Families and first-time pilots want a small folding camera quadcopter that goes into a coat pocket or school bag and comes out ready to fly. It is flown from a handset, indoors or outside in dry, calm air, with the picture live on a phone. The pilot must be able to aim the camera from level to straight down in flight, and the craft should hold its place over a floor. At dusk its lights must show which way it faces.

Shops will sell it with or without obstacle sensing to the front, rear and both sides, so that function must be added without opening the craft. Owners take the battery out by hand and charge it from a Micro-USB lead. They replace a broken propeller blade at home with a small screwdriver. If a propeller is blocked, all four must stop.

This is a cheap product. The maker is a toy factory that moulds its own plastics and assembles by hand. Its moulds may have at most two side slides, and no piece may need individual machining.

| Target | Limit |
|---|---|
| Yearly volume | 200,000 |
| Folded, propellers included | 155 x 110 x 80 mm |
| Open, over the turning propellers | 360 mm wide, 310 mm long |
| Mass ready to fly | at most 170 g |
| Battery voltage | 3.7 V |
| Hover on one charge | 9 minutes |
| Lift | still climbs with the battery down to 3.5 V |
| Landing | three times the craft's weight on one foot |
| Camera aim | 90°, level to straight down |

# The design

**What one small cell has to lift**

The limit of 170 g is 1.67 N. My budget is 130 g, but the pieces may add up to about 148 g, so I size the drive for 1.45 N. Camera, lamps and sensors sit at the nose and put the centre of mass about 9 mm ahead of the rotors' centre. The rotors stand 75.5 mm ahead of and behind that centre, so each front one carries 1.45 x 84.5/151/2 = 0.41 N and each rear one 0.32 N. At 170 g a front rotor would carry 0.47 N.

An 800 mAh cell holds 2.96 Wh. At an estimated 17 W in hover that is 10.4 minutes to empty, so 9 minutes uses 86% of it. The landing case is 3 x 1.67 = 5 N on one foot.

**Getting 126 mm propellers into a pocket**

| Question | Option | Result |
|---|---|---|
| Propeller | 60 mm, directly on the motor | ideal power 3.9 W at 0.47 N; loses |
| | 126 mm, geared | 1.8 W; chosen |
| Blades | one-piece propeller laid along the arm | folded length about 207 mm; loses |
| | two hinged blades | 137 mm; chosen |
| Folded arms | front and rear side by side | a second 20 mm pod on each flank, about 136 mm wide; loses |
| | one above the other | about 96 mm; chosen |
| Motor | upright beside a spur wheel | pod about 25 mm high, twice in the stack; loses |
| | lying in the arm, with a crown wheel | pod 15.8 mm high; chosen |

The propeller can't grow much. Its tip passes the lamp housing by about 3 mm.

The rear arms lie 24 mm below the front ones. They fold first and open last.

**Arms that stay open**

Front arms fold 107° rearward, rear arms 119° forward. Each root is cranked, with its hinge 5.7 mm off the beam's centreline, so the folded beam lies along the flank. It turns on a 5.6 mm post. A pin from the opposite shell plugs into the post's end and a screw clamps both, so the post is held at both ends.

Ribs above and below the root leave 0.08 mm of play, which is 0.08 x 79/12 = 0.5 mm at the rotor. A 5 N landing on a front leg, 82.5 mm out, loads those ribs with about 5 x 82.5/12 = 34 N.

Faces of the frame stop the arm at both ends. A leaf spring drops into a notch at each end and holds about 21 mN m before friction. The rotor's reaction is at most 5.5 mN m.

**From motor to blade**

Each brushed 8.5 x 20 mm motor is rated at 7 W and turns at 50,000 rpm unloaded. A 12-tooth pinion drives a 48-tooth crown wheel, 4:1. A front rotor in hover needs an estimated 3.3 mN m at 6,900 rpm. That is 0.83 mN m at the motor and 2.4 W. At 5.5 mN m and 8,900 rpm it is 5.1 W.

The 1.5 mm rotor shaft runs in two oil-filled bronze bushes, 10.5 mm apart between centres. Four crush ribs keep the can from turning, and saddles in the screwed cover close it in. No glue is used, so a motor can be changed.

A 0.53 g blade with its centre of mass 30 mm out pulls 0.00053 x 0.03 x 932² = 14 N at full speed. Its post is therefore held in both hub plates.

**Looking, sensing and showing direction**

The camera head tilts on a 15 mN m servo inside it. A 6 g head, 10 mm out of balance, needs only 0.6 mN m. A heel on the head rests on the lower shell at level. At 90° down the face still clears the ground by about 7 mm, because the front legs are 32 mm long.

A second camera looks down through the belly to hold position. The obstacle unit plugs in from above with a keyed spigot, two clips and a three-pin header. It has four infrared emitters and one receiver under a dome. Two headlamps face forward and five lights run along each flank. From behind, those alone wouldn't show which way the craft faces, so a red 3 mm lamp faces the rear. It lies in a fork on the frame that fills a notch in the upper shell's lower edge, as a window there would need a third slide. The lamp's tip is 0.4 mm inside the tail's face and the notch's edge 2.9 mm to its side, so it is in sight to about 80° either way.

**Battery from the tail**

A door underneath would need a hinge and catch between the feet. I slide the pack in from the tail instead. Two keys bar it upside down and a sprung tongue latches it. Bronze springs meet brass plates, and walls behind the springs take their force off the solder.

**Pieces for 200,000 a year**

| Pieces | Material | Process and its demands |
|---|---|---|
| Shells, frame, nose, arms, covers, hubs, camera head, obstacle unit, battery case, lamp reflectors, power button | ABS | injection moulding; walls about 1 mm, draft, slits leaning 3° where mould halves shut |
| Lenses, light guides, dome | PC | injection moulding; gates away from the visible faces |
| Blades | PP | injection moulding; gated on a flat of the eye |
| Pinion; crown wheel and propeller seat | PA6; acetal | injection moulding |
| Rotor shaft | stainless steel 304 | swaged and knurled from drawn wire |
| Detent spring; battery contact; contact plate | stainless spring steel 301; phosphor bronze; brass C260 | blanked and bent from strip |
| Circuit boards | FR4 | etched and reflowed; four layers for the flight board |

Only the upper shell needs two slides, for the side windows. The battery tray needs one. Motors, bushes, servo, cameras, WiFi module, cell, plugs, LEDs and screws are bought.

**Wires through moving joints**

Motor wires run inside the arm and leave the root 4.6 mm from its hinge axis, so folding hardly moves them. A slit lets them in with the plug already fitted. Rear plugs pass a window in the deck, and their wires are clipped outside the battery tunnel. Camera and servo cables pass a 4 mm bore in the head's left trunnion.

**Assembly and service**

1. Build the four arms with gears, motors and covers, and the camera head.
2. Fit the WiFi module, belly camera and head to the lower shell.
3. Put rear springs and arms on the frame, then screw on the lower shell.
4. Add the nose, flight board, light strips and tail lamp.
5. Put on the front springs and arms, connect the plugs, and close the upper shell.
6. Snap in the power button and obstacle unit, screw on the propellers, slide in the battery.

To change a blade, the owner takes out the centre screw, turns the propeller over and removes two more.

**Check against the brief**

| Target | Verdict |
|---|---|
| Folded size | met: about 137 x 96 x 70 mm, limit 155 x 110 x 80 mm |
| Open size | met: about 320 x 277 mm, limit 360 x 310 mm |
| Mass | to be weighed: 130 g budget, perhaps 148 g |
| 3.7 V | met: one lithium polymer cell |
| 9 minutes | to be tested: 10.4 minutes to empty at 17 W |
| Climb at 3.5 V | to be tested: estimated 0.52 N against 0.41 N in front |
| 5 N on one foot | to be tested, first at the hinge ribs |
| Camera aim | met: 0 to 90° |
| Control from the handset; live picture; holding place; obstacle sensing | to be tested |
| Obstacle unit added from outside | met |
| Lights show which way it faces | to be tested at dusk: two white lamps mark the front and a red one the tail |
| Battery by hand; Micro-USB | met |
| Blade change | met: three screws |
| Blocked propeller | to be tested: firmware cuts all four after 0.2 s; if it hangs, a watchdog chip cuts them after 0.1 s |
| Moulds; no individual machining | met: two slides at most |
| Volume | moulds and strip tools suit it; cycle times to be tested |
| Cheap | not costed: pieces, moulds and assembly time must be priced before release |

The weak spots stay open. The nose-heavy layout leaves the front rotors the least lift in reserve; if the craft doesn't climb at 3.5 V, mass must come out of the nose. There are 44 screws to drive by hand; if that costs too much, snaps must replace some. The tilt has no slip clutch, so a knock that turns the head downward goes into the servo's gears; one has to be added between the servo's output and the cheek. Only firmware tells a blocked propeller from a free one, and the drive has no seals against dust: wear of its gears and bushes has to be tested, and the arms' cooling slots screened if it is too fast. If the firmware hung, propellers could go on turning against a child's fingers, so a separate watchdog chip on the flight board waits for a pulse from the loop that reads the motor currents. After 0.1 s without one it resets the controller, and resistors hold all four motors off until the pilot starts them again.

design.py (build123d, millimetres) builds the pieces and their assembly, and ends with product, the parts list, where each made piece names the folder of its shop programs. Its other words: bodies: what moves as one, the first standing still; joins: how the copies of a body hold; joints: a tree, each at 0 in the pose drawn; after: joints that move first; holds_by: the pair that keeps a setting, or hand, or load; stops: copies that meet at the end of a range; couples: gears, screws, belts and cables; cables: drawn only; order: each copy with the way it comes from, and how far; show: about six seconds of the product at work; comes_out: pulls right out; limbs: a latch, tab or flap that bends as part of its piece; yearly: how many are made in a year; spec: the ratings, loads, sizes and flows of such a product; drives: what moves each axis; tools: tool points with their payload; balances: it walks, flies, swims or balances. Part 1 of 3:

FILE: design.py
"""Folding camera quadcopter. The nose points to -y, the craft's left is +x."""
import math
from functools import cache

from build123d import *


# ---- moulding and screws
WALL = 1.0
SKIN = 1.0                      # wall of the sculpted shells
DRAFT = 0.75
FILLET = WALL / 2               # in the inside corners of walls, ribs and bosses
SHUT = 3                        # lean of the steps and slits at which a mould's halves shut on each other
PLAY, END_PLAY = 0.1, 0.03      # at a face that runs free, and at one that is pressed on
GLUE_GAP = 0.04
GATE_FLAT = 0.55                # a flat on a blade's eye that keeps the gate's scar off the hub
LENS_FLAT = 0.5                 # the same on a lamp lens
PILOT, CLEAR, HEAD_ROOM, BOSS = 1.35, 1.9, 3.6, 3.8     # for tapping screws 1.7
SMALL_PILOT, SMALL_CLEAR, SMALL_ROOM = 1.1, 1.6, 3.0     # for tapping screws 1.4

# ---- axes: hinge (x, y), height of the arm's underside, heading of the open arm, fold, side of the crank
FRONT = dict(hinge=(24.7, -44.1), z=32.0, heading=-19.3, fold=107, crank=1, hub=-110, swing=-7)
REAR = dict(hinge=(25.8, 30.7), z=8.0, heading=30.5, fold=-119, crank=-1, hub=-50, swing=0)
TILT_Y, TILT_Z, TILT = -75.0, 21.5, 90

# ---- arm: x runs out along it from the rotor axis, z up from its underside
REACH, CRANK, NECK_ANGLE = 78.6, 5.7, 30
ARM_W, ARM_H = 11.0, 12.8
ROOT_R, ROOT_LOW, ROOT_TOP = 6.3, 3.8, 10.8
ROOT_RIBS = [(205, 5.8), (284, 8.2), (315, 15.0)]            # heading and length from the hinge
BULKHEAD_X, WIRE_Y, WIRE_Z = -62.6, 0.0, 5.9            # the wall that backs the fold's stops, and the wires' way under it
RAMP_X, RAMP_RUN, RAMP_SKEW = -49.5, 6.0, 0.5          # the underside rises to the root
STEP_X, STEP_RUN, STEP_SKEW = -51.5, 7.0, 0.85          # the back falls to the root
POD_R, POD_X, POD_H, POD_LEDGE, POD_END = 10.0, 0.4, 15.8, 7.6, 13.2
SLOTS, SLOT_X, SLOT_PITCH, SLOT_L, SLOT_W, SLOT_Y = 3, -13.3, 5.8, 4.2, 1.9, 2.25
GUARD_X, GUARD_Y = -10.3, 7.0                           # sockets for the optional guards
LUG_X, LUG_Y = 8.2, 5.6
COVER_T, COVER_SCREW_X, COVER_BOSS, COVER_END = 1.15, -35.0, 3.0, -61.3
KEYHOLE_W, KEYHOLE_Z = 5.0, 3.7                         # the window in the pod's end, into which the cover's skirt is keyed
POD_SCREW, POD_SCREW_Z, SKIRT_T = (-9.15, 4.0), 1.2, 0.9     # the cover's two screws beside the pinion, and its skirt
POD_BOSS = POD_SCREW_Z + COVER_T
LEG_TOP, LEG_TIP = (5.4, 8.6, 12.2), (3.9, 4.5, 7.8)    # middle, length, width
POST_D, POST_DRAFT, POST_PLAY, ROOT_PLAY = 5.6, 0.6, 0.2, 0.05      # hinge post, and the play round it and over the root
PIN_D, FRONT_PIN, REAR_PIN = 3.6, 4.1, 2.4              # the pin of the other shell that plugs into a post's end, and its lengths
PIN_PLAY = 0.2                                          # it takes up the scatter of the pins' distances between two mouldings
POST_RIBS, SEAT_RIBS = (-55, 0, 60), (150, 210)         # headings of the ribs that bear on a root's top and under its rim
WIRE_D, WIRE_R, WIRE_ANGLE, WIRE_SLIT = 0.8, 4.6, 155, 1.0      # the motor's wires, where they leave the root, and the slit that lets them in
NOTCH = 0.6                                             # detent
LEAF_T, LEAF_W, LEAF_R, LEAF_FLANK, LEAF_PRESS = 0.25, 6.0, 1.1, 0.7, 0.4       # detent spring
LEAF_SEAT, LEAF_TAIL, EYELET_Y, EYELET_R = 8.0, 9.3, 12.0, 1.2                  # from its nose to its pillar, its free end and its eye

# ---- rotor drive
MOTOR_D, MOTOR_L, MOTOR_X, MOTOR_Z, MOTOR_SHAFT = 8.5, 20.0, -10.5, 6.0, 1.0
SADDLES, SADDLE_GRIP = (-16.2, -27.8), 0.04     # the cover's saddles are drawn onto the can by its screws
RIB_GRIP, RIB_W, RIB_H = 0.1, 0.8, 2.8          # four crush ribs on the arm's walls stand so far into the can's room, and keep it from turning
MODULE, PINION_TEETH, WHEEL_TEETH, BACKLASH = 0.3, 12, 48, 0.08
PINION_X, PINION_W = -9.2, 2.8
WHEEL_IN, WHEEL_OUT, WHEEL_HUB = 7.1, 8.1, 3.6
SHAFT_D, SHAFT_LOW, SHAFT_TOP, SHAFT_EDGE = 1.5, -0.9, 17.7, 0.2
JOURNAL_END, TIP_D = 12.9, 1.35     # above the journal the shaft is thinner, so that the seat's knurl passes the upper bush
KNURL_FIT = 0.014                   # what wheel and propeller seat are tight on the shaft before its knurls are raised
BUSH_D, BUSH_L, LOW_BUSH, TOP_BUSH = 4.0, 2.0, -0.5, 10.0
WHEEL_DROP, WHEEL_LIFT = 0.01, 0.08     # the wheel rests on the lower bush with its full backlash; in flight it rises to the upper one
WELL_D, WELL_FLOOR = 5.4, TOP_BUSH + BUSH_L + WALL      # the well in the pod's dome, in which the propeller seat turns

# ---- propeller, in the arm's heights
HUB_L, HUB_W, HUB_LOW, HUB_TOP, CAP_LOW, CAP_TOP = 21.0, 7.6, 18.4, 19.7, 21.9, 23.4
HUB_STEM, BLADE_PIVOT, BLADE_POST, BLADE_POST_END, EYE_R = 4.6, 6.5, 3.1, 19.1, 3.2
DOG_D, DOG_FLATS, DOG_TOP, ROTOR_SCREW_Z = 3.6, 2.9, 21.3, 22.25    # the seat's flatted end, which drives the hub, and the screw that holds the propeller on it
STOP_IN, STOP_OUT, STOP_Y = 2.2, BLADE_PIVOT - EYE_R - 0.03, 3.3    # the two ribs across the hub that stop the blades
BLADE_SWING, CAMBER, BLADE_EDGE = 90, 0.06, 0.3         # camber as a share of the chord, and the thickness at the round nose and the tail
AEROFOIL = [(0, 0), (0.05, 0.76), (0.15, 0.95), (0.35, 1), (0.65, 1), (0.85, 0.88), (1, 0)]        # shares of the chord and of the thickness
# from the pivot: station, leading edge y and z, trailing edge y and z, thickness
BLADE_ROWS = [(2.5, 2.6, 20.8, -2.6, 20.8, 1.2), (4.5, 3.2, 20.8, -3.9, 20.5, 1.2), (7, 4.4, 21.0, -5.4, 19.1, 1.2),
              (10, 5.3, 21.1, -7.0, 17.7, 1.2), (13, 5.4, 21.1, -8.3, 17.1, 1.2), (16, 5.3, 21.0, -8.1, 17.1, 1.1),
              (28, 4.9, 20.4, -6.6, 17.4, 1.0), (43, 4.4, 19.4, -4.7, 17.6, 0.9), (54, 3.9, 18.6, -3.3, 17.6, 0.9),
              (55.5, 3.4, 18.5, -2.8, 17.6, 0.9), (56.3, 2.4, 18.3, -1.8, 17.7, 0.9)]

# ---- body: y, then the corners (x, z) that steer the section from the middle to the flank
BACK_ROWS = [
    (-72, 8, 46.3, 14.5, 46.3, 16.6, 47.8, 20.8, 52.9, 28.2, 52.9, 33.4, 47.6, 33.5, 40.2),
    (-62, 8, 48.1, 14.5, 48.1, 17.0, 48.5, 20.9, 53.0, 28.3, 53.0, 33.6, 47.7, 33.7, 40.4),
    (-52, 8, 49.5, 15.5, 49.2, 18.0, 48.6, 21.5, 48.0, 28.0, 47.2, 33.0, 46.3, 33.3, 43.6),
    (-44, 8, 50.3, 16.0, 49.8, 18.0, 49.1, 22.0, 47.7, 28.0, 47.1, 31.8, 46.4, 32.1, 43.6),
    (-34, 8, 50.7, 16.5, 50.2, 18.3, 49.5, 22.0, 47.2, 26.5, 46.7, 29.2, 45.9, 29.5, 43.3),
    (-29, 8, 50.8, 16.7, 50.3, 18.3, 49.7, 21.6, 46.9, 24.6, 45.9, 26.3, 44.7, 26.5, 42.3),
    (-25, 8, 50.9, 16.9, 50.4, 18.3, 49.8, 20.5, 47.5, 22.8, 45.1, 24.1, 43.7, 24.2, 41.7),
    (-10, 8, 51.0, 17.0, 50.6, 18.2, 50.1, 20.0, 48.4, 22.2, 46.3, 23.1, 45.3, 23.2, 43.8),
    (12, 8, 50.5, 16.3, 50.1, 17.5, 49.6, 19.4, 47.6, 21.5, 45.4, 22.5, 44.3, 22.6, 42.8),
    (26, 7.5, 49.6, 15.3, 49.2, 16.5, 48.7, 18.3, 46.7, 20.3, 44.6, 21.4, 43.4, 21.5, 41.9),
    (38, 7, 48.5, 14.0, 48.1, 15.2, 47.6, 16.5, 45.7, 17.9, 43.5, 18.7, 42.2, 18.8, 40.7),
    (47, 6.5, 47.5, 12.3, 47.1, 13.3, 46.6, 14.1, 44.9, 14.9, 42.9, 15.5, 41.5, 15.6, 40.0)]
CHIN_ROWS = [
    (-72, 8, 37.6, 14.5, 37.6, 17.3, 37.4, 20.8, 34.9, 28.2, 34.9, 33.4, 40.2),
    (-64, 8, 36.4, 14.5, 36.4, 17.3, 36.1, 20.8, 34.6, 28.3, 34.7, 33.6, 40.1),
    (-50, 8, 30.3, 14.5, 30.3, 18.0, 30.3, 22.0, 32.0, 28.8, 34.2, 32.9, 38.2),
    (-40, 8, 30.3, 14.5, 30.3, 18.0, 30.3, 22.0, 31.4, 27.8, 33.6, 30.8, 37.2),
    (-33, 8, 30.3, 14.5, 30.3, 18.0, 30.3, 21.6, 30.8, 26.2, 32.4, 28.4, 35.6),
    (-25, 8, 30.3, 14.5, 30.3, 18.0, 30.3, 20.8, 30.3, 23.2, 30.5, 23.6, 33.0)]
WING_SEAM, WING_END, WAIST_END = 43.2, -27.0, 11.0
NOSE_SEAM = [(18, -63.6), (36, -71.0)]
TAIL, TAIL_LEAN, TAIL_R = 45.5, 6, 2.8
SHOULDER = [(16.2, 4.0), (31.7, 20.0, 2), (32.3, 27.0, 20), (31.7, 33.8, 2), (16.2, 45.1)]
SHOULDER_EDGE, SHOULDER_SLOPE, SHOULDER_LOW = (32.0, 26.5), 0.24, 19.2
DECK_LOW, DECK_TOP, BAY_X, FLANK_X = 30.4, 31.4, 16.0, 17.4
BELLY, LUG_LOW, LUG_TOP, FLANK_SEAM = 8.0, 9.3, REAR["z"] + ROOT_LOW - END_PLAY, 16.6
REAR_SCREW_Z, LUG_RIBS = LUG_TOP - WALL, (110, 250, 285)
CHEEK_SEAM_Y, FLANK_SEAM_Y = -40.0, -2.0
POCKET_FLOOR = 35.5
POST_SCREW_Z = 34.7                                     # the seat of a front hinge's screw
LAMP_X, LAMP_Y, LAMP_Z, LAMP_R, BEZEL_R, LENS_R = 24.5, -81.2, 43.9, 8.5, 6.9, 5.1
BEZEL_SEAT, LENS_SEAT, CUP_DEPTH, FLUTES, LAMP_LIP = 2.2, 1.2, 6.7, 8, 1.4
LED_RIM, LED_LEG, LED_PITCH, CUP_GATE = 1.0, 4.0, 2.5, 3.8
DIMPLE, DIMPLE_AXIS, DIMPLE_R = (26.2, -61.4, 50.0), (0.3, 0.5, 0.81), 3.9
SCOOP_FLOOR, SCOOP_FALL = (17.5, 49.4), 9.5
GRILLE_SLOTS, GRILLE_PITCH = 9, 3.2
VENTS, VENT_Y, VENT_PITCH, VENT_X, VENT_FLOOR = 3, 14.0, 7.9, 17.6, 44.4
LIGHTS, LIGHT_Y, LIGHT_Z, LIGHT_PITCH, LIGHT_FALL, LIGHT_SIZE = 5, -21.6, 34.2, 5.85, 0.6, 2.3
LIGHT_FACES = (24.0, 23.5, 23.3, 23.2, 23.1)             # each window lies flush with the flank
GUIDE_X, GUIDE_T = 21.6, 1.2                            # face of the light guide's bar
STRIP_X, STRIP_L, STRIP_LOW, STRIP_TOP, STRIP_PAD = 18.4, 28.0, -2.0, 4.7, (2.9, 3.4)       # light strip: its back, length, edges about the row of LEDs, wire pads
TAIL_LAMP_D, TAIL_LAMP_Y, TAIL_LAMP_Z, TAIL_FORK = 3, 39.6, 33.4, 2.7        # the red lamp, its foot and axis, and half the width of its fork
KEY_Y, KEY_D, KEY_TOP, KEY_MARK = -9.2, 8.6, 52.2, (2.0, 2.9)
KEY_CATCH, KEY_FLOAT, KEY_TRAVEL = 43.6, 0.3, 0.25      # the button rests on the switch, its barbs KEY_FLOAT under their notches in the collar
KEY_SKIRT, KEY_TONGUE, KEY_BARB = 45.6, 2.4, 0.55
FOOT_X, FOOT_Y, PAD_X, PAD_Y, PAD_Z = 12.8, 37.7, 11.6, -52.3, 5.0
CHEEK_IN, CHEEK_OUT, CHEEK_NOSE, CHEEK_TOP, CAMERA_BAY = 14.0, 22.5, -83.2, 30.1, -61.2
CHEEK_SCREW, CHEEK_SCREW_Z = (18.6, -78.4), 22.7
NOSE_SCREW, NOSE_BOSS_Y, NOSE_RIB = (13.7, 42.8), -62.6, 1.3
TOWER, TOWER_TOP = (12.8, 22.0), 39.0                   # screws of the upper shell
BELLY_SCREW, BELLY_TOWER = (13.0, -35.0), 22.0
REAR_WAY = (14.6, 19.4, 25.2, 33.8)                     # the window in the deck that passes a rear motor's plug
WIRE_CLIP, WIRE_CLIP_D, WIRE_THROAT = (19.1, 23.2), 2.0, 0.65      # the keyhole ahead of it, which keeps the wires out of the battery's way
BELLY_SLOTS, BELLY_SLOT_PITCH, BELLY_SLOT_Y = 6, 2.4, (-28, -15)
INTAKE_D, INTAKE_Y, GILL = 8.0, -37.0, [(8.8, -31, 0.6), (13.4, -29.5, 3.5), (13.4, -23, 3.5), (8.8, -21.5, 0.6)]
CHANNEL_X, CHANNEL_Y, CHANNEL_END = 9.4, 10.0, 43.2
FLOW_Y, WIFI, WIFI_Y, WIFI_Z = -4.0, (18.0, 26.0, 0.8), -35.0, 12.0

# ---- flight board
BOARD_T, BOARD_R, BOARD_Z, BOARD_X, BOARD_FRONT, BOARD_BACK = 0.8, 1.5, 34.4, 18.0, -34.5, 17.0
BOARD_TOP, BOARD_NOSE = BOARD_Z + BOARD_T, (12.4, -41.8)
BOARD_SCREWS = [(x, y) for x in (-14.6, 14.6) for y in (-31.2, 13.7)]
CONTACT_X, CONTACT_Y, CONTACT_W, CONTACT_T, CONTACT_TAB = 9.5, -22.8, 4.6, 0.3, 2.6
CONTACT_STEPS, CONTACT_NECK = [17.6, (158, 0.8), 7.6, (52, 0.8), 1.2], 1.6      # a hairpin: flats and bends, from the tab down
CONTACT_FREE, CONTACT_WALL = 7, 22.0        # degrees that the battery closes it (1 mm, 2.2 N), and the foot of the wall that backs it
SWITCH_W, SWITCH_H, PLUNGER_H = 5.2, 1.0, 0.5
EH, SH = (2.5, 5.0, 3.8, 6.0, 8.1), (1.0, 3.0, 2.9, 4.2, 6.3)       # JST EH and SH: pitch, length beyond the pins, width, height, mated height
MOTOR_SOCKETS = [(side * x, y) for x, y in ((13.2, -26.4), (8.0, 13.3)) for side in (1, -1)]
LAMP_SOCKET, SERVO_SOCKET, WIFI_SOCKET = ((x, -38.4) for x in (-7.6, 0, 7.6))
STRIP_SOCKET, ANTENNA_PAD = (14.9, -3.4), (13.4, -11.4)
HEADER_PITCH, HEADER_PIN, HEADER_TIP, POD_SOCKET_H = 2.54, 0.64, 39.4, 8.5      # the obstacle pod's 0.1 inch pin header and its socket

# ---- battery
PACK_X, PACK_FRONT, PACK_LOW, PACK_TOP, PACK_FLOOR = 15.7, -19.0, 16.7, 30.2, 0.95
PACK_SEAM = PACK_TOP - PACK_FLOOR
DIRECTOR_H, DIRECTOR_W = 0.3, 0.45                      # the energy director under the lid's rim, which melts into the tray's
GRIP_X, GRIP_LOW, PACK_TRAVEL = 9.0, 12.0, 68
REBATE_X, REBATE_Z, REBATE_END = 14.3, 19.0, 43.0       # two keys in the bay run in the rebates of its lower edges, and bar it upside down
CELL, CELL_Y, CELL_Z = (25.0, 40.0, 9.0), 23.5, 19.3
CELL_WALL, CELL_GUSSETS, LEAD_Z, THERMISTOR_Z = CELL_Y - CELL[1] / 2 - 0.2, (3.6, 7.8), 25.6, 23.4
LATCH_W, LATCH_ROOT, LATCH_END, LATCH_DROP, LATCH_LIFT = 12.0, 20.0, 33.0, 1.0, 6
PRESS_X, PRESS_L, PRESS_LOW = 2.8, 6.5, 14.0            # the latch's finger pad
CHARGER_Z, CHARGER_X, CHARGER_FRONT, CHARGER_BACK, CHARGER_R = REBATE_Z + WALL, 14.3, PACK_FRONT + 1.15, -3.0, 0.8
USB_OVERHANG = 0.7                                      # the Micro-USB B socket's mouth stands so far beyond the board
PLATE_W, PLATE_T = 6.0, 0.3
CONTACT_ROOM = 0.8                                      # on each side of a contact in its window: it takes up the battery's play in the bay and the contact's on the board
CELL_PAD, THERMISTOR_PADS = (10.8, -6.0), [(-0.8, -4.4), (0.8, -4.4)]
PLATE_STEPS, PLATE_Y = [2.6, (90, 0.4), 6.6], -14.6     # foot, bend and upright

# ---- camera head, about its tilt axis
HEAD_R, HEAD_X = 13.0, 13.0
FACE = [(8.7, -9.9, 1.5), (9.6, 0.6, 0.6), (12.0, 8.0, 1.0), (9.5, 11.6, 1.0)]        # half outlines (x, z, radius)
HEAD = [(8.6, -HEAD_R, 2.5), (12.8, -4.0, 6.0), (HEAD_X, 8.6, 1.5), (9.8, HEAD_R, 1.0)]
FACE_Y, FACE_LEAN, FACE_POCKET = -12.4, 11, 1.3
LENS_Z, EYE_X, EYE_Z, BARREL_D = -3.9, 5.6, 6.8, 7.0
HEAD_RIBS, HEAD_RIB_PITCH = 8, 2.1
TRUNNION_D, HEAD_SCREW, HEAD_SCREW_SEAT, CAMERA_SEAT = 6.0, (6.6, -7.6), 1.1, 7.4
HEEL_X, HEEL_END, HEEL_H = 3.0, 15.0, 2.2               # the heel that lies on the lower shell when the head is level, and takes a knock on the face
SERVO, SERVO_X, SERVO_LOW, OUTPUT_D, OUTPUT_FLAT = (16.0, 6.2, 13.5), -1.5, -3.2, 3.0, 2.2

# ---- obstacle pod: y, width, height
SENSOR_Z = 61.9
SENSOR_ROWS = [(-56.2, 28.6, 12.2), (-32.7, 30.4, 12.2), (-18.3, 25.8, 9.0)]
STEM, STEM_Y, STEM_SEAT = (17.0, 9.0), -32.8, 50.2
SPIGOT, SPIGOT_END, SOCKET_END = (10.2, 4.9), 44.4, 44.1        # the pod's spigot, and the lower edge of its socket in the back
CLIP_X, CLIP_W, CLIP_BARB = 6.4, 3.3, 0.65              # the two clips that catch under that edge
PORT_D, PORT_HOLE, DOME_D, DOME_Y, DOME_SEAT, TROUGH_X, SENSOR_EDGE = 5.6, 3.3, 5.6, -32.9, 65.7, 7.4, 0.8
SHROUD, CONE_TIP = (4.5, 4.1), 1.15                     # half the room of the receiver's light-tight shroud, and the mirror cone's apex over the dome's seat
CONE_FLAT = 0.35                                        # radius of the cone's blunt tip, which takes its gate
IR_X, IR_FRONT, IR_BACK = 10.0, -51.0, -23.0            # the infrared board's edges
SENSOR_SCREW, IR_REST = (6.6, -45.0), (8.0, -25.5)


# ---------------------------------------------------------------- drafted and lofted features
def shifted(points, inset, closed=True):
    """The corners of an anticlockwise outline, moved inward."""
    corners, moved = [Vector(*p[:2]) for p in points], []
    for k, here in enumerate(corners):
        before = here - corners[k - 1] if closed or k else corners[1] - here
        after = corners[(k + 1) % len(corners)] - here if closed or k + 1 < len(corners) else before
        a, b = (Vector(-way.Y, way.X).normalized() for way in (before, after))
        moved.append(here + (a + b) * (inset / (1 + a.dot(b))))
    return moved


def outline(points, inset=0.0):
    """A face within anticlockwise corners (x, y) or (x, y, radius)."""
    corners, bends = shifted(points, inset), []
    for k, here in enumerate(corners):
        a, b = (here - corners[k - 1]).normalized(), (corners[(k + 1) % len(corners)] - here).normalized()
        turn = math.atan2(a.cross(b).Z, a.dot(b))
        radius = max(points[k][2] - math.copysign(1, turn) * inset, 0.3) if len(points[k]) > 2 else 0
        run = radius * math.tan(abs(turn) / 2)
        bends.append((here - a * run, a, here + b * run))
    edges = []
    for k, (start, way, end) in enumerate(bends):
        if (start - bends[k - 1][2]).length > 1e-6:
            edges.append(Edge.make_line(bends[k - 1][2], start))
        if (end - start).length > 1e-6:
            edges.append(Edge.make_tangent_arc(start, way, end))
    return Face(Wire(edges))


def whole(half):
    """An outline from its +x half."""
    return [*half, *((-p[0], *p[1:]) for p in reversed(half))]


def oblong(x0, x1, y0, y1, radius=0):
    return [(*p, radius) if radius else p for p in ((x0, y0), (x1, y0), (x1, y1), (x0, y1))]


def prism(points, z0, z1, inset=0.0, draft=DRAFT):
    """An outline drawn from z0 to z1; the draft narrows it on the way."""
    face, way = outline(points, inset), Vector(0, 0, abs(z1 - z0))
    solid = Solid.extrude_taper(face, way, draft) if draft else Solid.extrude(face, way)
    return Pos(0, 0, z0) * (solid if z1 > z0 else solid.mirror(Plane.XY))


def block(x0, x1, y0, y1, z0, z1, draft=0, radius=0):
    return prism(oblong(*sorted((x0, x1)), *sorted((y0, y1)), radius), z0, z1, draft=draft)


def peg(x, y, d, z0, z1, draft=DRAFT):
    """A round boss or hole of diameter d at z0; the draft narrows it toward z1."""
    plane, length = Plane((x, y, z0), x_dir=(1, 0, 0), z_dir=(0, 0, z1 - z0)), abs(z1 - z0)
    taper = length * math.tan(math.radians(draft))
    return Solid.make_cone(d / 2, d / 2 - taper, length, plane) if draft else Solid.make_cylinder(d / 2, length, plane)


def pilot(x, y, z0, z1):
    """The cored hole of a tapping screw that enters at z0."""
    return peg(x, y, PILOT + 0.08, z0, z1, 0.6)


def lead_in(x, y, d, z, way, size=0.3):
    """The chamfer at the mouth z of a hole that runs up (1) or down (-1)."""
    return peg(x, y, d + 2 * size + 0.2, z - way * 0.1, z + way * (size + 0.1), 45)


def pointed(x, y, d, z0, z1, draft=DRAFT, size=0.3):
    """A peg whose end at z1 is chamfered."""
    end = d - 2 * abs(z1 - z0) * math.tan(math.radians(draft))
    return peg(x, y, d, z0, z1, draft) & peg(x, y, end + 2 * (abs(z1 - z0) + 1 - size), z0 - math.copysign(1, z1 - z0), z1, 45)


def lean(height):
    """How far a shut-off of this height leans."""
    return height * math.tan(math.radians(SHUT))


def sharp_edges(part, where, inside=True):
    """The edges in a part's sharp inside (or outside) corners whose middles pass the test where(x, y, z)."""
    normals = {edge: [] for edge in part.edges() if where(*edge @ 0.5)}
    for face in part.faces():
        for edge in face.edges():
            if edge in normals:
                normals[edge].append(face.normal_at(edge @ 0.5))
    return [edge for edge, n in normals.items() if n[0].dot(n[-1]) < 0.8 and part.is_inside(edge @ 0.5 + (n[0] - n[-1]) * 0.02) == inside]


def along_y(solid):
    """Stands a feature on the xz plane: its x stays, its y is the height, its z runs to -y."""
    return Plane.XZ * solid


def along_x(solid):
    """Stands a feature on the yz plane: its x runs to y, its y is the height, its z runs to x."""
    return Plane.YZ * solid


def pair(*solids):
    return [copy for solid in solids for copy in (solid, solid.mirror(Plane.YZ))]


def eased(rows, count):
    """Rows at even steps, on curves that pass through the given ones and never overshoot them."""
    rates = [[(v - u) / (b[0] - a[0]) for u, v in zip(a, b)] for a, b in zip(rows, rows[1:])]
    slopes = [rates[0], *([2 * p * q / (p + q) if p * q > 0 else 0 for p, q in zip(a, b)] for a, b in zip(rates, rates[1:])), rates[-1]]
    out = []
    for i in range(count):
        y = rows[0][0] + (rows[-1][0] - rows[0][0]) * i / (count - 1)
        k = max(j for j in range(len(rows) - 1) if rows[j][0] <= y + 1e-9)
        h = rows[k + 1][0] - rows[k][0]
        t = (y - rows[k][0]) / h
        out.append([(1 + 2 * t) * (1 - t) ** 2 * a + t * (1 - t) ** 2 * h * p + t * t * (3 - 2 * t) * b + t * t * (t - 1) * h * q
                    for a, b, p, q in zip(rows[k], rows[k + 1], slopes[k], slopes[k + 1])])
    return out


def hull(rows, count, foot, inset):
    """A smooth body along y through the rows; its flanks run on, with draft, to the flat side at z = foot."""
    rows, wires = eased(rows, count), []
    nets = [whole([(row[-2] + 0.02 * abs(foot - row[-1]), foot), *list(zip(row[1::2], row[2::2]))[::-1]]) for row in rows]
    side = 1 if foot < rows[0][2] else -1
    for k, (row, net) in enumerate(zip(rows, nets)):
        a, b = max(k - 1, 0), min(k + 1, count - 1)
        corners = []
        for p, q, before, after in zip(net, shifted(net, side, closed=False), nets[a], nets[b]):
            inward = q - Vector(*p)
            slope = (Vector(*after) - Vector(*before)).dot(inward.normalized()) / (rows[b][0] - rows[a][0])
            place = Vector(*p) + inward * inset * math.hypot(1, slope)
            corners.append((place.X, row[0], foot - side * inset if p[1] == foot else place.Y))
        knots = [0, 0, *range(len(corners) - 1), *[len(corners) - 2] * 2]
        wires.append(Wire([Edge.make_bspline(corners, knots, 2), Edge.make_line(corners[-1], corners[0])]))
    return Solid.make_loft(wires)


def turned(points):
    """A body of revolution about z from its section (r, z)."""
    return Solid.revolve(Plane.XZ * outline(points), 360, Axis.Z)


def polar(origin, *steps):
    """A point reached from origin by steps of (length, heading)."""
    return (origin[0] + sum(r * math.cos(math.radians(a)) for r, a in steps), origin[1] + sum(r * math.sin(math.radians(a)) for r, a in steps))


# ---------------------------------------------------------------- body
def shoulder_z(x):
    return SHOULDER_EDGE[1] + (SHOULDER_EDGE[0] - x) * SHOULDER_SLOPE


def roof(drop=0.0):
    """All that lies under the shoulders' slope."""
    ridge = SHOULDER_EDGE[0] - (DECK_LOW - SHOULDER_EDGE[1]) / SHOULDER_SLOPE
    return along_y(prism(whole([(70, -20), (70, shoulder_z(70) - drop), (ridge, DECK_LOW - drop)]), -90, 0, draft=0))


def wing_end(z):
    """The point (y, z) on the step in which the wings' seam ends."""
    return WING_END - 0.15 + lean(WING_SEAM - z), z


def cheek_seam(z, gap=0.0):
    """The point (y, z) on the seam behind the cheeks."""
    return CHEEK_SEAM_Y - gap + lean(CHEEK_TOP - 5 - z), z


def under_seam(drop=0.0):
    """All that lies under the upper shell's rim."""
    waist = shoulder_z(21.4)
    side = [(-120, -20), (WAIST_END + lean(waist + 20), -20), (WAIST_END, waist - drop), wing_end(DECK_TOP + 0.1 - drop), wing_end(WING_SEAM), (-120, WING_SEAM)]
    return along_x(prism(side, -70, 70, draft=0)) + (roof(drop) & block(-80, 80, WAIST_END, 95, -30, 60))


def behind_nose(gap=0.1):
    """All that lies behind the nose's seam."""
    (x0, y0), (x1, y1) = NOSE_SEAM
    plan = whole([(x0, y0), (x1 + 30, y1 + 30 * (y1 - y0) / (x1 - x0)), (x1 + 30, 85)])
    return prism(plan, LAMP_Z - 65, LAMP_Z + 35, gap - 65 * math.tan(math.radians(DRAFT)))


def vent(cell, inset=0.0):
    """One pocket of the left vent."""
    y0, y1 = VENT_Y + cell * VENT_PITCH, VENT_Y + (cell + 1) * VENT_PITCH - WALL
    x0, x1 = (VENT_X - 0.07 * (y - VENT_Y) for y in (y0, y1))
    plan = [(x0, y0, 0.4), (x0 + 9, y0 + 6, 0.4), (x1 + 9, y1 + (6 if cell < VENTS - 1 else -2), 0.4), (x1, y1, 0.4)]
    return prism(plan, 52, VENT_FLOOR - 0.8 * cell - inset, -inset - 0.2, 2)


def tail_plane(depth=0.0):
    """The leaning tail; its x is the craft's, its y runs up and its z forward."""
    return Pos(0, TAIL, DECK_LOW) * Rot(90 + TAIL_LEAN, 0, 0) * Pos(0, 0, depth)


@cache
def back(inset):
    """The upper body, less a wall of inset; a quarter round blends it into the tail."""
    body = hull(BACK_ROWS, 41, 25, inset) & tail_plane(inset) * block(-50, 50, -30, 60, 0, 130)
    rim = tail_plane(inset).inverse() * body.faces().filter_by(GeomType.PLANE).sort_by(Axis.Y)[-1].outer_wire()
    size, r, rings = rim.bounding_box().max, TAIL_R - inset, []
    for angle in range(0, 91, 18):
        depth, shrink = r * (1 - math.cos(math.radians(angle))), r * (1 - math.sin(math.radians(angle))) - 0.15
        rings.append(Pos(0, 0, depth - 0.01) * scale(rim, (1 + (0.45 * depth - shrink) / size.X, 1 + (0.25 * depth - shrink) / size.Y, 1), about=(0, 0, 0), mode=Mode.PRIVATE).wire())
    return body - tail_plane(inset) * (block(-30, 30, -3, 30, -0.005, r - 0.1) - Solid.make_loft(rings))


def scoop(inset=0.0):
    """The slanted cut that ends the left lamp barrel."""
    slant = Plane(DIMPLE, z_dir=DIMPLE_AXIS) * block(-25, 25, -25, 25, -1.3 * inset, 25)
    floor = Pos(SCOOP_FLOOR[0], 0, SCOOP_FLOOR[1]) * Rot(0, SCOOP_FALL, 0) * block(-4, 22, -75, -51 + 2 * inset, -inset, 12)
    return slant & floor


def back_room(inset):
    return back(inset).cut(*pair(scoop(inset), *(vent(k, inset) for k in range(VENTS))))


def light_places():
    return [(LIGHT_Y + k * LIGHT_PITCH, LIGHT_Z - k * LIGHT_FALL) for k in range(LIGHTS)]


def light_windows(x0, x1, inset=0.0):
    half = LIGHT_SIZE / 2
    return [along_x(prism(oblong(y - half, y + half, z - half, z + half, 0.5), x0, x1, inset, 0)) for y, z in light_places()]


def leaf_back(arm):
    """The x at which a detent spring lies on its pillar."""
    rise = 2 * (LEAF_R + LEAF_T / 2) * (1 - math.sqrt(0.5)) + LEAF_FLANK * math.sqrt(0.5)
    return arm["hinge"][0] - ROOT_R + 0.1 + NOTCH + LEAF_PRESS - rise - LEAF_T


def leaf_eye(arm):
    return leaf_back(arm) + LEAF_T + EYELET_R, arm["hinge"][1] - EYELET_Y


def leaf_seats(arm, x0, z0, z1, ledge):
    """From z0 to z1: the pillar on which a detent spring's free end slides, and the post that its eye is pressed on as far as ledge."""
    x, y = leaf_back(arm), arm["hinge"][1]
    return [block(x0, x + abs(ledge - z0) * math.tan(math.radians(0.6)), y + LEAF_SEAT - 0.2, y + LEAF_TAIL + 0.1, z0, z1, 0.6),
            peg(*leaf_eye(arm), 3.4, z0, ledge, 0.6), peg(*leaf_eye(arm), 2 * EYELET_R + 0.1, ledge, z1, 0.55)]


def beam_side(arm, folded, run):
    """A point, run beyond the hinge, on the side of the left beam that meets its stop: open (0) or folded (1)."""
    heading, half = arm["heading"] + folded * arm["fold"], ARM_W / 2 - ROOT_LOW * math.tan(math.radians(DRAFT))
    return polar(arm["hinge"], (run, heading), (CRANK + (-half if folded else half), heading - 90 * arm["crank"]))


def collar_z(arm):
    return arm["z"] + ROOT_TOP + ROOT_PLAY


def spokes(centre, headings, length, z0, z1):
    return [Pos(centre) * Rot(0, 0, angle) * block(0, length, -0.55, 0.55, z0, z1, 0.6) for angle in headings]


def hinge_root(arm, root):
    """The collar and the ribs over an arm's root, which take the rotor's lift."""
    taper = 2 * (root - collar_z(arm)) * math.tan(math.radians(DRAFT))
    return [peg(*arm["hinge"], POST_D + 0.4 + taper, root, collar_z(arm)), *spokes(arm["hinge"], POST_RIBS, ROOT_R - 0.3, root, collar_z(arm))]


def post_socket(arm, end, depth):
    """The hole for the other shell's pin, from a post's end."""
    return [peg(*arm["hinge"], PIN_D + PIN_PLAY, end, end + depth, POST_DRAFT), lead_in(*arm["hinge"], PIN_D + PIN_PLAY, end, math.copysign(1, depth), 0.2)]


def spigot_plan():
    """The pod's spigot about its stem; the rib behind keys it."""
    x, y = SPIGOT[0] / 2, SPIGOT[1] / 2
    return [(u, STEM_Y + v, *r) for u, v, *r in whole([(x, -y, 0.9), (x, y, 0.9), (0.6, y), (0.6, y + 0.9)])]


def stem_socket():
    """The seat of the pod's spigot, and the windows for its clips."""
    return [prism(spigot_plan(), STEM_SEAT + 1, SOCKET_END - 1, -PLAY, 0.5),
            *pair(block(CLIP_X - 0.1, CLIP_X + 1.75, STEM_Y - CLIP_W / 2 - 0.3, STEM_Y + CLIP_W / 2 + 0.3, STEM_SEAT + 1, STEM_SEAT - 2))]


def make_upper_shell():
    dimple = Plane(DIMPLE, z_dir=DIMPLE_AXIS) * peg(0, 0, 2 * DIMPLE_R + 1.2, 0.6, -0.35, 45)
    collar = KEY_CATCH + KEY_FLOAT
    # the collars of the front hinges, of the button and of the pod's spigot
    collars = [*pair(*hinge_root(FRONT, 49)), peg(0, KEY_Y, KEY_D + 2.5, 53, collar - 0.9, 0.55),
               block(0.12 - CLIP_X, CLIP_X - 0.12, STEM_Y - SPIGOT[1] / 2 - 1.15, STEM_Y + SPIGOT[1] / 2 + 2.05, 52, SOCKET_END, 0.5, 1)]
    with BuildPart() as inside:
        add(back_room(SKIN))
        add([*collars, *pair(peg(*TOWER, BOSS + 0.15, 52, TOWER_TOP)), block(-9.7, 9.7, STEM_Y - 5.7, STEM_Y + 5.7, 52, STEM_SEAT - WALL, DRAFT, 2)], mode=Mode.SUBTRACT)
        add(pair(peg(*leaf_eye(FRONT), 3.0, 53, WING_SEAM - 1)), mode=Mode.SUBTRACT)       # keeps a detent spring on its post
    with BuildPart() as shell:
        add(back(0))
        add([under_seam().cut(*collars), *pair(scoop(), *(vent(k) for k in range(VENTS)))], mode=Mode.SUBTRACT)
        add(behind_nose(), mode=Mode.INTERSECT)
        add(inside.part, mode=Mode.SUBTRACT)
        add(pair(pointed(*FRONT["hinge"], PIN_D, collar_z(FRONT), collar_z(FRONT) - FRONT_PIN, POST_DRAFT)))
        add([*pair(dimple, pilot(*FRONT["hinge"], collar_z(FRONT) - FRONT_PIN, 46.2), pilot(*TOWER, TOWER_TOP, 48)),
             # seat of the obstacle pod, hole of the power button and notches for its barbs, side lights, panel on the tail
             block(-STEM[0] / 2 - 0.15, STEM[0] / 2 + 0.15, STEM_Y - STEM[1] / 2 - 0.15, STEM_Y + STEM[1] / 2 + 0.15, STEM_SEAT, 54, radius=1),
             *stem_socket(), peg(0, KEY_Y, KEY_D + 0.44, collar - 1, 54, 0.55), block(-7, 7, KEY_Y - KEY_TONGUE / 2 - 0.2, KEY_Y + KEY_TONGUE / 2 + 0.2, collar - 1, collar),
             *pair(*light_windows(20, 27)),
             tail_plane() * block(-7.7, 7.7, 9.3, 14.3, -0.3, 0.1, 50, 0.8), tail_notch()], mode=Mode.SUBTRACT)
    return shell.part


def nose_body(inset):
    brow = [(-60, 36.0), (-60, 48.6), (-71.6, 45.9, 2.0), (-68.2, 37.6, 1.0)]
    barrels = pair(along_y(peg(LAMP_X, LAMP_Z, 2 * (LAMP_R - inset) + 1.6, 58, -LAMP_Y - 3 * inset, 2)))
    return along_x(prism(brow, -LAMP_X, LAMP_X, inset, 0)).fuse(*barrels)


def make_nose():
    with BuildPart() as outside:
        add(nose_body(0))
        fillet([e for e in outside.edges() if 14 < abs(e.center().X) < 21 and -75 < e.center().Y < -61 and e.geom_type != GeomType.LINE], 2.6)
        add(pair(along_y(peg(LAMP_X, LAMP_Z, 2 * LAMP_R + 3, -LAMP_Y - LAMP_LIP, 1 - LAMP_Y, 0) - peg(LAMP_X, LAMP_Z, 2 * LAMP_R - 0.25, -LAMP_Y - LAMP_LIP, 1 - LAMP_Y, 2))), mode=Mode.SUBTRACT)
        fillet(outside.edges().group_by(Axis.Y)[0], 0.5)
    with BuildPart() as nose:
        add(outside.part)
        add(nose_body(SKIN), mode=Mode.SUBTRACT)
        add(behind_nose(-0.1), mode=Mode.SUBTRACT)
        add(pair(along_y(peg(*NOSE_SCREW, BOSS + 0.2, 72, -NOSE_BOSS_Y)) & nose_body(SKIN / 2)))
        add(pair(along_y(pilot(*NOSE_SCREW, -NOSE_BOSS_Y, 68.3))), mode=Mode.SUBTRACT)
        for d, y in ((2 * BEZEL_R, LAMP_Y + BEZEL_SEAT), (2 * BEZEL_R - 1.6, LAMP_Y + 4)):
            add(pair(along_y(peg(LAMP_X, LAMP_Z, d, 1 - LAMP_Y, -y, 0))), mode=Mode.SUBTRACT)
        add(pair(along_y(lead_in(LAMP_X, LAMP_Z, 2 * BEZEL_R, -LAMP_Y, -1))), mode=Mode.SUBTRACT)
        add(grille(), mode=Mode.SUBTRACT)
    return nose.part


def grille():
    """The two outer slots are blind, over the screw bosses."""
    places = [(k - (GRILLE_SLOTS - 1) / 2) * GRILLE_PITCH for k in range(GRILLE_SLOTS)]
    slots = [along_y(block(x - 0.95, x + 0.95, 38.8, 44.1, 73, 66.8, 1, 0.4)) for x in places]
    return [*slots[1:-1], *(slot - nose_body(0.3) for slot in (slots[0], slots[-1]))]


def make_reflector():
    """Along z from its seat in the barrel."""
    with BuildPart() as cup:
        add(turned([(2.5, -CUP_DEPTH), (3.4, -CUP_DEPTH), (3.6, -3.4), (5.8, -0.3), (5.8, 0), (BEZEL_R - GLUE_GAP, 0), (BEZEL_R - GLUE_GAP, 2.1), (BEZEL_R - 0.3, 2.4),
                    (LENS_R + 0.3, 2.4), (LENS_R, 2.1), (LENS_R, LENS_SEAT), (4.4, LENS_SEAT), (4.2, -0.7), (2.6, -3.0), (2.5, -4.0)]))
        with PolarLocations(3.4, FLUTES):
            add(peg(0, 0, 1.8, 1.5, -0.9, 4), mode=Mode.SUBTRACT)
        add(block(3.2, CUP_GATE + 0.6, -0.55, 0.55, -2.2, -CUP_DEPTH, DRAFT, 0.3))      # the rib that takes the gate
    return cup.part


def make_lamp_lens():
    with BuildPart() as lens:
        with BuildSketch(Plane.XZ):
            with BuildLine():
                Polyline((0, 1.7), (0, 0), (LENS_R - 0.2, 0), (LENS_R - GLUE_GAP, 0.2), (LENS_R - GLUE_GAP, 1.1))
                TangentArc((0, 1.7), (LENS_R - GLUE_GAP, 1.1), tangent=(1, 0))
            make_face()
        revolve(axis=Axis.Z)
        add(block(LENS_R - LENS_FLAT, 8, -4, 4, -1, 3), mode=Mode.SUBTRACT)
    return lens.part


@cache
def chin(inset):
    """The frame's bow under the front hinges, less a wall of inset."""
    return hull(CHIN_ROWS, 24, 47.5, inset)

def front_pockets():
    """The pocket's ends are the arm's stops."""
    ahead, flank, corner, stop = beam_side(FRONT, 0, 0), beam_side(FRONT, 0, 15), beam_side(FRONT, 1, 15.2), beam_side(FRONT, 1, 15.7)
    behind = polar(stop, (6, 124))
    plan = [ahead, flank, (75, flank[1]), (75, behind[1]), behind, stop, corner, (ahead[0], corner[1])]
    return pair(prism(plan, 50, POCKET_FLOOR, (POCKET_FLOOR - 50) * math.tan(math.radians(0.6)), 0.6))


def rear_pockets():
    """The pocket's front end stops the folded arm."""
    plan = [beam_side(REAR, 1, 30), (60, 0), (60, 60), (34.6, 60), (22.6, 38.7), (22.6, 23), beam_side(REAR, 1, 13)]
    return pair(prism(plan, 5, SHOULDER_LOW, (5 - LUG_TOP) * math.tan(math.radians(DRAFT)) - 0.01))


def rear_stop():
    """The flat that the neck of the open rear arm meets."""
    face = ROOT_R - (ROOT_LOW + 30 - LUG_TOP) * math.tan(math.radians(DRAFT)) + 0.01
    return Pos(REAR["hinge"]) * Rot(0, 0, REAR["heading"] + NECK_ANGLE) * block(4.6, 8.5, face, face + 2.4, 30, LUG_TOP + 0.3, DRAFT)


def rear_way():
    """The plug's window, and the keyhole outside the tunnel's wall into which its wires are then clipped."""
    top, low, half = shoulder_z(WIRE_CLIP[0]) + 0.5, shoulder_z(WIRE_CLIP[0]) - 1.5, WIRE_THROAT / 2 + lean(1.5)
    clip = peg(0, 0, WIRE_CLIP_D + 2 * lean(1.5), top, low, SHUT) + block(0, 3.2, -half, half, top, low, SHUT)
    return block(*REAR_WAY, 33, 24, SHUT, 0.8) + Pos(WIRE_CLIP) * Rot(0, 0, 105) * clip


def flank_cuts():
    """What the lower shell fills of the frame's walls."""
    side = [(-70, -20), (60, -20), (60, LUG_TOP), (FLANK_SEAM_Y + lean(FLANK_SEAM - LUG_TOP), LUG_TOP), (FLANK_SEAM_Y, FLANK_SEAM), cheek_seam(FLANK_SEAM), cheek_seam(33), (-70, 33)]
    return along_x(prism(side, -60, 60, draft=0))


def battery_bay():
    return along_y(prism(whole([(BAY_X + 0.25, 6.5), (BAY_X, DECK_LOW, FILLET)]), 45, -60, draft=0))


def ledge(low, high, inset=0.0):
    """The shelf along the waist, from low to high under the upper shell's rim, and its fillet to the tunnel's wall."""
    front, rear = (WING_END - 0.3, DECK_TOP + 0.1), (WAIST_END, shoulder_z(21.4))
    side = [(front[0], front[1] - low), (rear[0], rear[1] - low), (rear[0], rear[1] - high), (front[0], front[1] - high)]
    plan = [(16.7, front[0] + 0.2), (24.1, front[0] + 0.2), (23.2, -12), (22.7, WAIST_END - 0.3), (16.7, WAIST_END - 0.3)]
    cove = outline([(-0.5, -0.55), (0, -0.55), (0, 0, FILLET), (0.55, 0), (0.55, 0.3), (-0.5, 0.3)])
    way = Vector(0, *side[1]) - Vector(0, *side[0])
    root = Pos(Vector(FLANK_X - 0.04, *side[0]) + 0.01 * way + (0, 0, 0.02)) * (Plane.XZ * cove)
    return (along_x(prism(side, 10, 30, draft=0)) & prism(plan, 20, 40, inset, 0)) + Solid.extrude(root, 0.86 * way)


def bow_limits():
    """The bow lies under the wings' seam, and is cut down for the arms."""
    side = [(-90, -20), wing_end(-20), wing_end(WING_SEAM), (-90, WING_SEAM)]
    return along_x(prism(side, -70, 70, draft=0)).cut(*front_pockets())


def tower(place, base, top):
    """A hollow screw tower with a socket that locates the other shell's boss: its body, and what is cored out of it."""
    return peg(*place, HEAD_ROOM + 2.5, base, top + 0.6), [peg(*place, HEAD_ROOM + 0.25, base - 1.5, top - WALL), peg(*place, CLEAR + PIN_PLAY, top - 2, top + 1, 0),
                                                        peg(*place, BOSS + PIN_PLAY / 2, top + 1, top, 0)]


def contact_wall():
    """The wall, with its gusset, that a battery contact lies on: it takes the spring's force, and the solder none."""
    face = CONTACT_Y - CONTACT_T / 2 + 0.025
    gusset = along_x(prism([(face - 1, CONTACT_WALL + 1), (face - 1, DECK_TOP), (face - 4, DECK_TOP)], 0, 20, draft=0))
    return [block(CONTACT_X - 3, CONTACT_X + 3, face - 1.2, face, DECK_LOW + 0.3, CONTACT_WALL, 0.55),
            block(CONTACT_X - 0.6, CONTACT_X + 0.6, face - 5, face - 0.5, DECK_LOW + 0.3, CONTACT_WALL, 0.55) & gusset]


def strip_place(side):
    """A light strip's back, in the middle of its row of LEDs; z points out of the flank."""
    y, z = light_places()[LIGHTS // 2]
    return Plane((side * STRIP_X, y, z), x_dir=(0, side * LIGHT_PITCH, -side * LIGHT_FALL), z_dir=(side, 0, 0)).location


def strip_forks():
    """The two forks on the left ledge in which a light strip stands."""
    middle = light_places()[LIGHTS // 2][0]
    slot = strip_place(1) * block(-STRIP_L / 2 - 0.1, STRIP_L / 2 + 0.1, STRIP_LOW, 10, -GLUE_GAP, BOARD_T + GLUE_GAP)
    return [block(STRIP_X - 1, STRIP_X + BOARD_T + 1, middle + way * (STRIP_L / 2 - 1.3), middle + way * (STRIP_L / 2 + 1.3), base, top, DRAFT) - slot
            for way, base, top in ((-1, 30.9, BOARD_Z - 0.1), (1, 29.1, 32.4))]


def tail_notch():
    """The notch in the upper shell's lower edge, open below, through which the tail lamp shines."""
    return along_y(prism(whole([(TAIL_FORK + 0.25, DECK_LOW - 1), (TAIL_FORK + 0.2, TAIL_LAMP_Z + 1.8, FILLET)]), -43, -48, draft=0))


def tail_fork():
    """The fork behind the deck in which the tail lamp lies; it fills the notch."""
    r, front, end, top = TAIL_LAMP_D / 2 + GLUE_GAP, TAIL_LAMP_Y + LED_RIM + GLUE_GAP, TAIL - 0.6, TAIL_LAMP_Z + 1.4
    side = [(37, DECK_LOW + 0.05), (end, DECK_LOW + 0.05), (end - 0.05, top), (front + 0.05, top), (front, DECK_TOP), (37, DECK_TOP)]
    slot = along_y(prism(whole([(r, TAIL_LAMP_Z - r, r - 0.1), (r + 0.05, top + 2)]), -29, -51, draft=0))
    return along_x(prism(side, -5, 5, draft=0)) & (block(-TAIL_FORK, TAIL_FORK, 30, 50, DECK_LOW - 1, top + 1, DRAFT) - slot)


def make_frame():
    front_low, rear_low = FRONT["z"] + ROOT_LOW, REAR["z"] + ROOT_LOW
    with BuildPart() as bow:
        add(chin(0))
        add(chin(SKIN), mode=Mode.SUBTRACT)
        add(pair(block(19.6, 30, WING_END - 1.7, WING_END + 2, 29, 45, DRAFT) & chin(SKIN / 2)))
        add(bow_limits() & behind_nose(), mode=Mode.INTERSECT)
    with BuildPart() as fittings:
        add([peg(*FRONT["hinge"], POST_D + 2.2, 30, front_low - END_PLAY), *spokes(FRONT["hinge"], SEAT_RIBS, ROOT_R, 30, front_low - END_PLAY)])
        add(leaf_seats(FRONT, leaf_back(FRONT) - 3.5, 30, front_low + LEAF_W, front_low))
        add(block(NOSE_SCREW[0] - 2.7, NOSE_SCREW[0] + 2.7, NOSE_BOSS_Y - 0.1, NOSE_BOSS_Y + NOSE_RIB + 0.05, 33, NOSE_SCREW[1] + 1.6, 0.6))
        add(chin(SKIN / 2), mode=Mode.INTERSECT)
    with BuildPart() as shoulder_room:
        add(prism(SHOULDER, LUG_TOP - 1, 31, 1.15, 0.6))
        add(roof(1.05), mode=Mode.INTERSECT)
        fillet(sharp_edges(shoulder_room.part, lambda x, y, z: z > LUG_TOP, inside=False), FILLET)
    with BuildPart() as hanging:
        add([*hinge_root(REAR, 29.5), pointed(*REAR["hinge"], POST_D, collar_z(REAR), LUG_TOP, POST_DRAFT), rear_stop()])
        add(leaf_seats(REAR, 16.8, 31, LUG_TOP + 0.1, rear_low + LEAF_W))
        add(roof(0.5) & prism(SHOULDER, 31, LUG_TOP - 2, 0.05, 0.6), mode=Mode.INTERSECT)
    with BuildPart() as frame:
        # battery tunnel, shoulders and deck
        add(prism(whole([(FLANK_X, -42), (FLANK_X, 44.1), (15.7, TAIL - 0.1)]), DECK_LOW + 0.4, LUG_TOP, draft=0.6))
        add(pair(prism(SHOULDER, 31, LUG_TOP, draft=0.6)))
        add(roof() + block(-FLANK_X - 1, FLANK_X + 1, -50, 4, 0, 35), mode=Mode.INTERSECT)
        add(block(-FLANK_X + 0.3, FLANK_X - 0.3, WING_END, 38, DECK_LOW - 0.8, DECK_TOP + 0.05, DRAFT, 1))
        add([battery_bay(), flank_cuts(), *pair(shoulder_room.part), *rear_pockets()], mode=Mode.SUBTRACT)
        add([bow.part, *pair(ledge(1.1, 0.02), hanging.part), *pair(*fittings.solids())])
        # posts of the front hinges, of the flight board and under its switch, screw bosses, the battery's stops
        body, holes = tower(TOWER, DECK_LOW + 0.5, TOWER_TOP)
        add([*(peg(*p, BOSS - 0.4, DECK_LOW + 0.5, BOARD_Z) for p in BOARD_SCREWS), peg(0, KEY_Y, 2.4, DECK_LOW + 0.5, BOARD_Z), tail_fork()])
        add(pair(body, peg(*BELLY_SCREW, BOSS, DECK_LOW + 0.5, BELLY_TOWER), pointed(*FRONT["hinge"], POST_D, front_low - END_PLAY, collar_z(FRONT), POST_DRAFT)))
        add(pair(block(13.4, 16.6, PACK_FRONT - 1.2, PACK_FRONT - 0.05, DECK_LOW + 0.5, 26.5, 0.6), *contact_wall(), *strip_forks()))
        # fillets at the roots of the posts and pillars, of the contacts' walls and of the nose's lugs
        pillar = leaf_back(FRONT) - 1.7, FRONT["hinge"][1] + LEAF_SEAT + 0.6
        posts = [(TOWER, 3.2), (REAR["hinge"], 4.5), *((p, 2) for p in (BELLY_SCREW, *BOARD_SCREWS, leaf_eye(FRONT), leaf_eye(REAR), pillar))]
        fillet(sharp_edges(frame.part, lambda x, y, z: 20 < z < POST_SCREW_Z and any(math.dist((abs(x), y), p) < r for p, r in posts)), FILLET)
        fillet(sharp_edges(frame.part, lambda x, y, z: abs(abs(x) - CONTACT_X) < 3.5 and 0.2 < CONTACT_Y - y < 1.5 and CONTACT_WALL + 1 < z < DECK_LOW + PLAY), FILLET)
        fillet(sharp_edges(frame.part, lambda x, y, z: abs(abs(x) - NOSE_SCREW[0]) < 3.5 and abs(y - NOSE_BOSS_Y - NOSE_RIB / 2) < 1), FILLET)
        add([*(peg(*p, SMALL_PILOT, 29.5, 36, 0) for p in BOARD_SCREWS), *pair(*holes, pilot(*BELLY_SCREW, BELLY_TOWER, 29))], mode=Mode.SUBTRACT)
        add(pair(pilot(*REAR["hinge"], LUG_TOP + REAR_PIN, 24), *post_socket(REAR, LUG_TOP, REAR_PIN), peg(*FRONT["hinge"], HEAD_ROOM + 0.1, 29, POST_SCREW_Z),
                 peg(*FRONT["hinge"], CLEAR + 0.1, 41, 32, 0.6), *post_socket(FRONT, collar_z(FRONT), -FRONT_PIN)), mode=Mode.SUBTRACT)
        add(pair(along_y(prism([(NOSE_SCREW[0] - CLEAR / 2, NOSE_SCREW[1] - CLEAR / 2, 0.9), (NOSE_SCREW[0] + CLEAR / 2, NOSE_SCREW[1] - CLEAR / 2, 0.9),
                                (NOSE_SCREW[0] + CLEAR / 2 + 0.1, 47), (NOSE_SCREW[0] - CLEAR / 2 - 0.1, 47)], -NOSE_BOSS_Y + 0.5, -NOSE_BOSS_Y - 2, draft=0))), mode=Mode.SUBTRACT)
        # ways for cables and contacts, and windows that cool the battery
        add([block(-11.5, 11.5, -51, -40, 29, 34, radius=2), block(-10, 10, -37, -29, 29, 34, radius=2), block(-4.5, 4.5, -26, -13, 29, 34, radius=2), block(-13.5, 13.5, -6, 10.5, 29, 34, radius=3),
             block(-8.5, 8.5, 13.5, 35, 29, 34, radius=3), block(-12, 12, 27, 35, 29, 34, radius=3)], mode=Mode.SUBTRACT)
        add(pair(block(CONTACT_X - 2.7, CONTACT_X + 2.7, CONTACT_Y - CONTACT_T / 2, CONTACT_Y + 6.6, 29, 34, radius=0.3), block(6, 13.5, -14, -8.5, 29, 34, radius=2), rear_way()), mode=Mode.SUBTRACT)
    return frame.part


def cheeks(inset, way):
    """The two cheeks as one block, above (1) or below (-1) the tilt axis."""
    if way > 0:
        side = [(CHEEK_NOSE - 0.1, TILT_Z - 6), (-50.1, TILT_Z - 6), (-50.6, CHEEK_TOP, 4.5), (CHEEK_NOSE + 0.2, CHEEK_TOP, 6.5)]
    else:
        side = [(CHEEK_NOSE + 0.2, 14.6, 6.5), (-50.6, 5.6, 4.5), (-50.2, TILT_Z + 6), (CHEEK_NOSE - 0.1, TILT_Z + 6)]
    with BuildPart() as both:
        add(along_x(prism(side, -30, 30, inset, 0)))
        add(block(inset - CHEEK_OUT, CHEEK_OUT - inset, -95, -40, TILT_Z - way * bool(inset), TILT_Z + way * 20, 1), mode=Mode.INTERSECT)
        rim = TILT_Z - way * bool(inset)
        fillet([e for e in both.edges() if abs(e.center().X) > 19 and abs(e.center().Z - rim) > 0.01], 4 - inset)
    return both.part


def camera_bay(inset, way):
    return block(-CHEEK_IN - 0.25 - inset, CHEEK_IN + 0.25 + inset, -95, CAMERA_BAY + 0.25 + inset, TILT_Z + way * 20, TILT_Z - way * 2, 0.7, FILLET + 0.3 + inset)


def channel(inset):
    with BuildPart() as room:
        add(block(-CHANNEL_X - 0.15 - inset, CHANNEL_X + 0.15 + inset, CHANNEL_Y - inset, 55, BELLY - 2, FLANK_SEAM - WALL + 1.5 * inset, DRAFT, 1.5 + inset))
        if not inset:
            fillet(room.edges().group_by(Axis.Z)[-1], FILLET)
    return room.part


@cache
def belly(inset):
    """The lower shell's tub and cheeks, less a wall of inset."""
    plan = whole([(FLANK_X - 0.1, -56), (FLANK_X - 0.1, 44.1), (15.7, TAIL - 0.1)])
    with BuildPart() as tub:
        add(prism(plan, TILT_Z + bool(inset), BELLY + inset, inset, 0.6))
        chamfer(tub.edges().group_by(Axis.Z)[0].filter_by(Axis.Y, tolerance=1), 1.3 - 0.55 * inset)
        flanks = block(0, FLANK_X - 0.15 - inset, -70, -40, TILT_Z, 0, 0.6)
        pad = turned([(0, PAD_Z + inset), (5.7 - 0.85 * inset, PAD_Z + inset, 1.6 - inset), (7 - 1.05 * inset, 11.5), (0, 11.5)])
        add([cheeks(inset, -1), *pair(Pos(PAD_X, PAD_Y) * pad & flanks)])
        add([camera_bay(inset, -1), channel(inset)], mode=Mode.SUBTRACT)
    return tub.part


def belly_limits():
    """All that lies under the lower shell's rim."""
    return (flank_cuts() & block(-50, 50, -69, 59, -10, TILT_Z)) + block(-50, 50, -100, -68, -10, TILT_Z) + block(-BAY_X - 0.1, BAY_X + 0.1, -30, 59, LUG_TOP - 1, FLANK_SEAM, SHUT)


def trunnion_seats():
    return [along_x(peg(TILT_Y, TILT_Z, TRUNNION_D + 0.2, 12, 16.2, 0)),
            block(-17.6, -12, TILT_Y - OUTPUT_FLAT / 2 - 0.02, TILT_Y + OUTPUT_FLAT / 2 + 0.02, TILT_Z - OUTPUT_D / 2, TILT_Z + OUTPUT_D / 2)]


def lug_recess():
    return prism(SHOULDER, LUG_TOP + 1, LUG_LOW + WALL, 1.4, 0).cut(peg(*REAR["hinge"], 9, 8, 14), block(0, leaf_back(REAR) + 1.6, 0, 50, 0, 20), *spokes(REAR["hinge"], LUG_RIBS, 16, 9, 14))
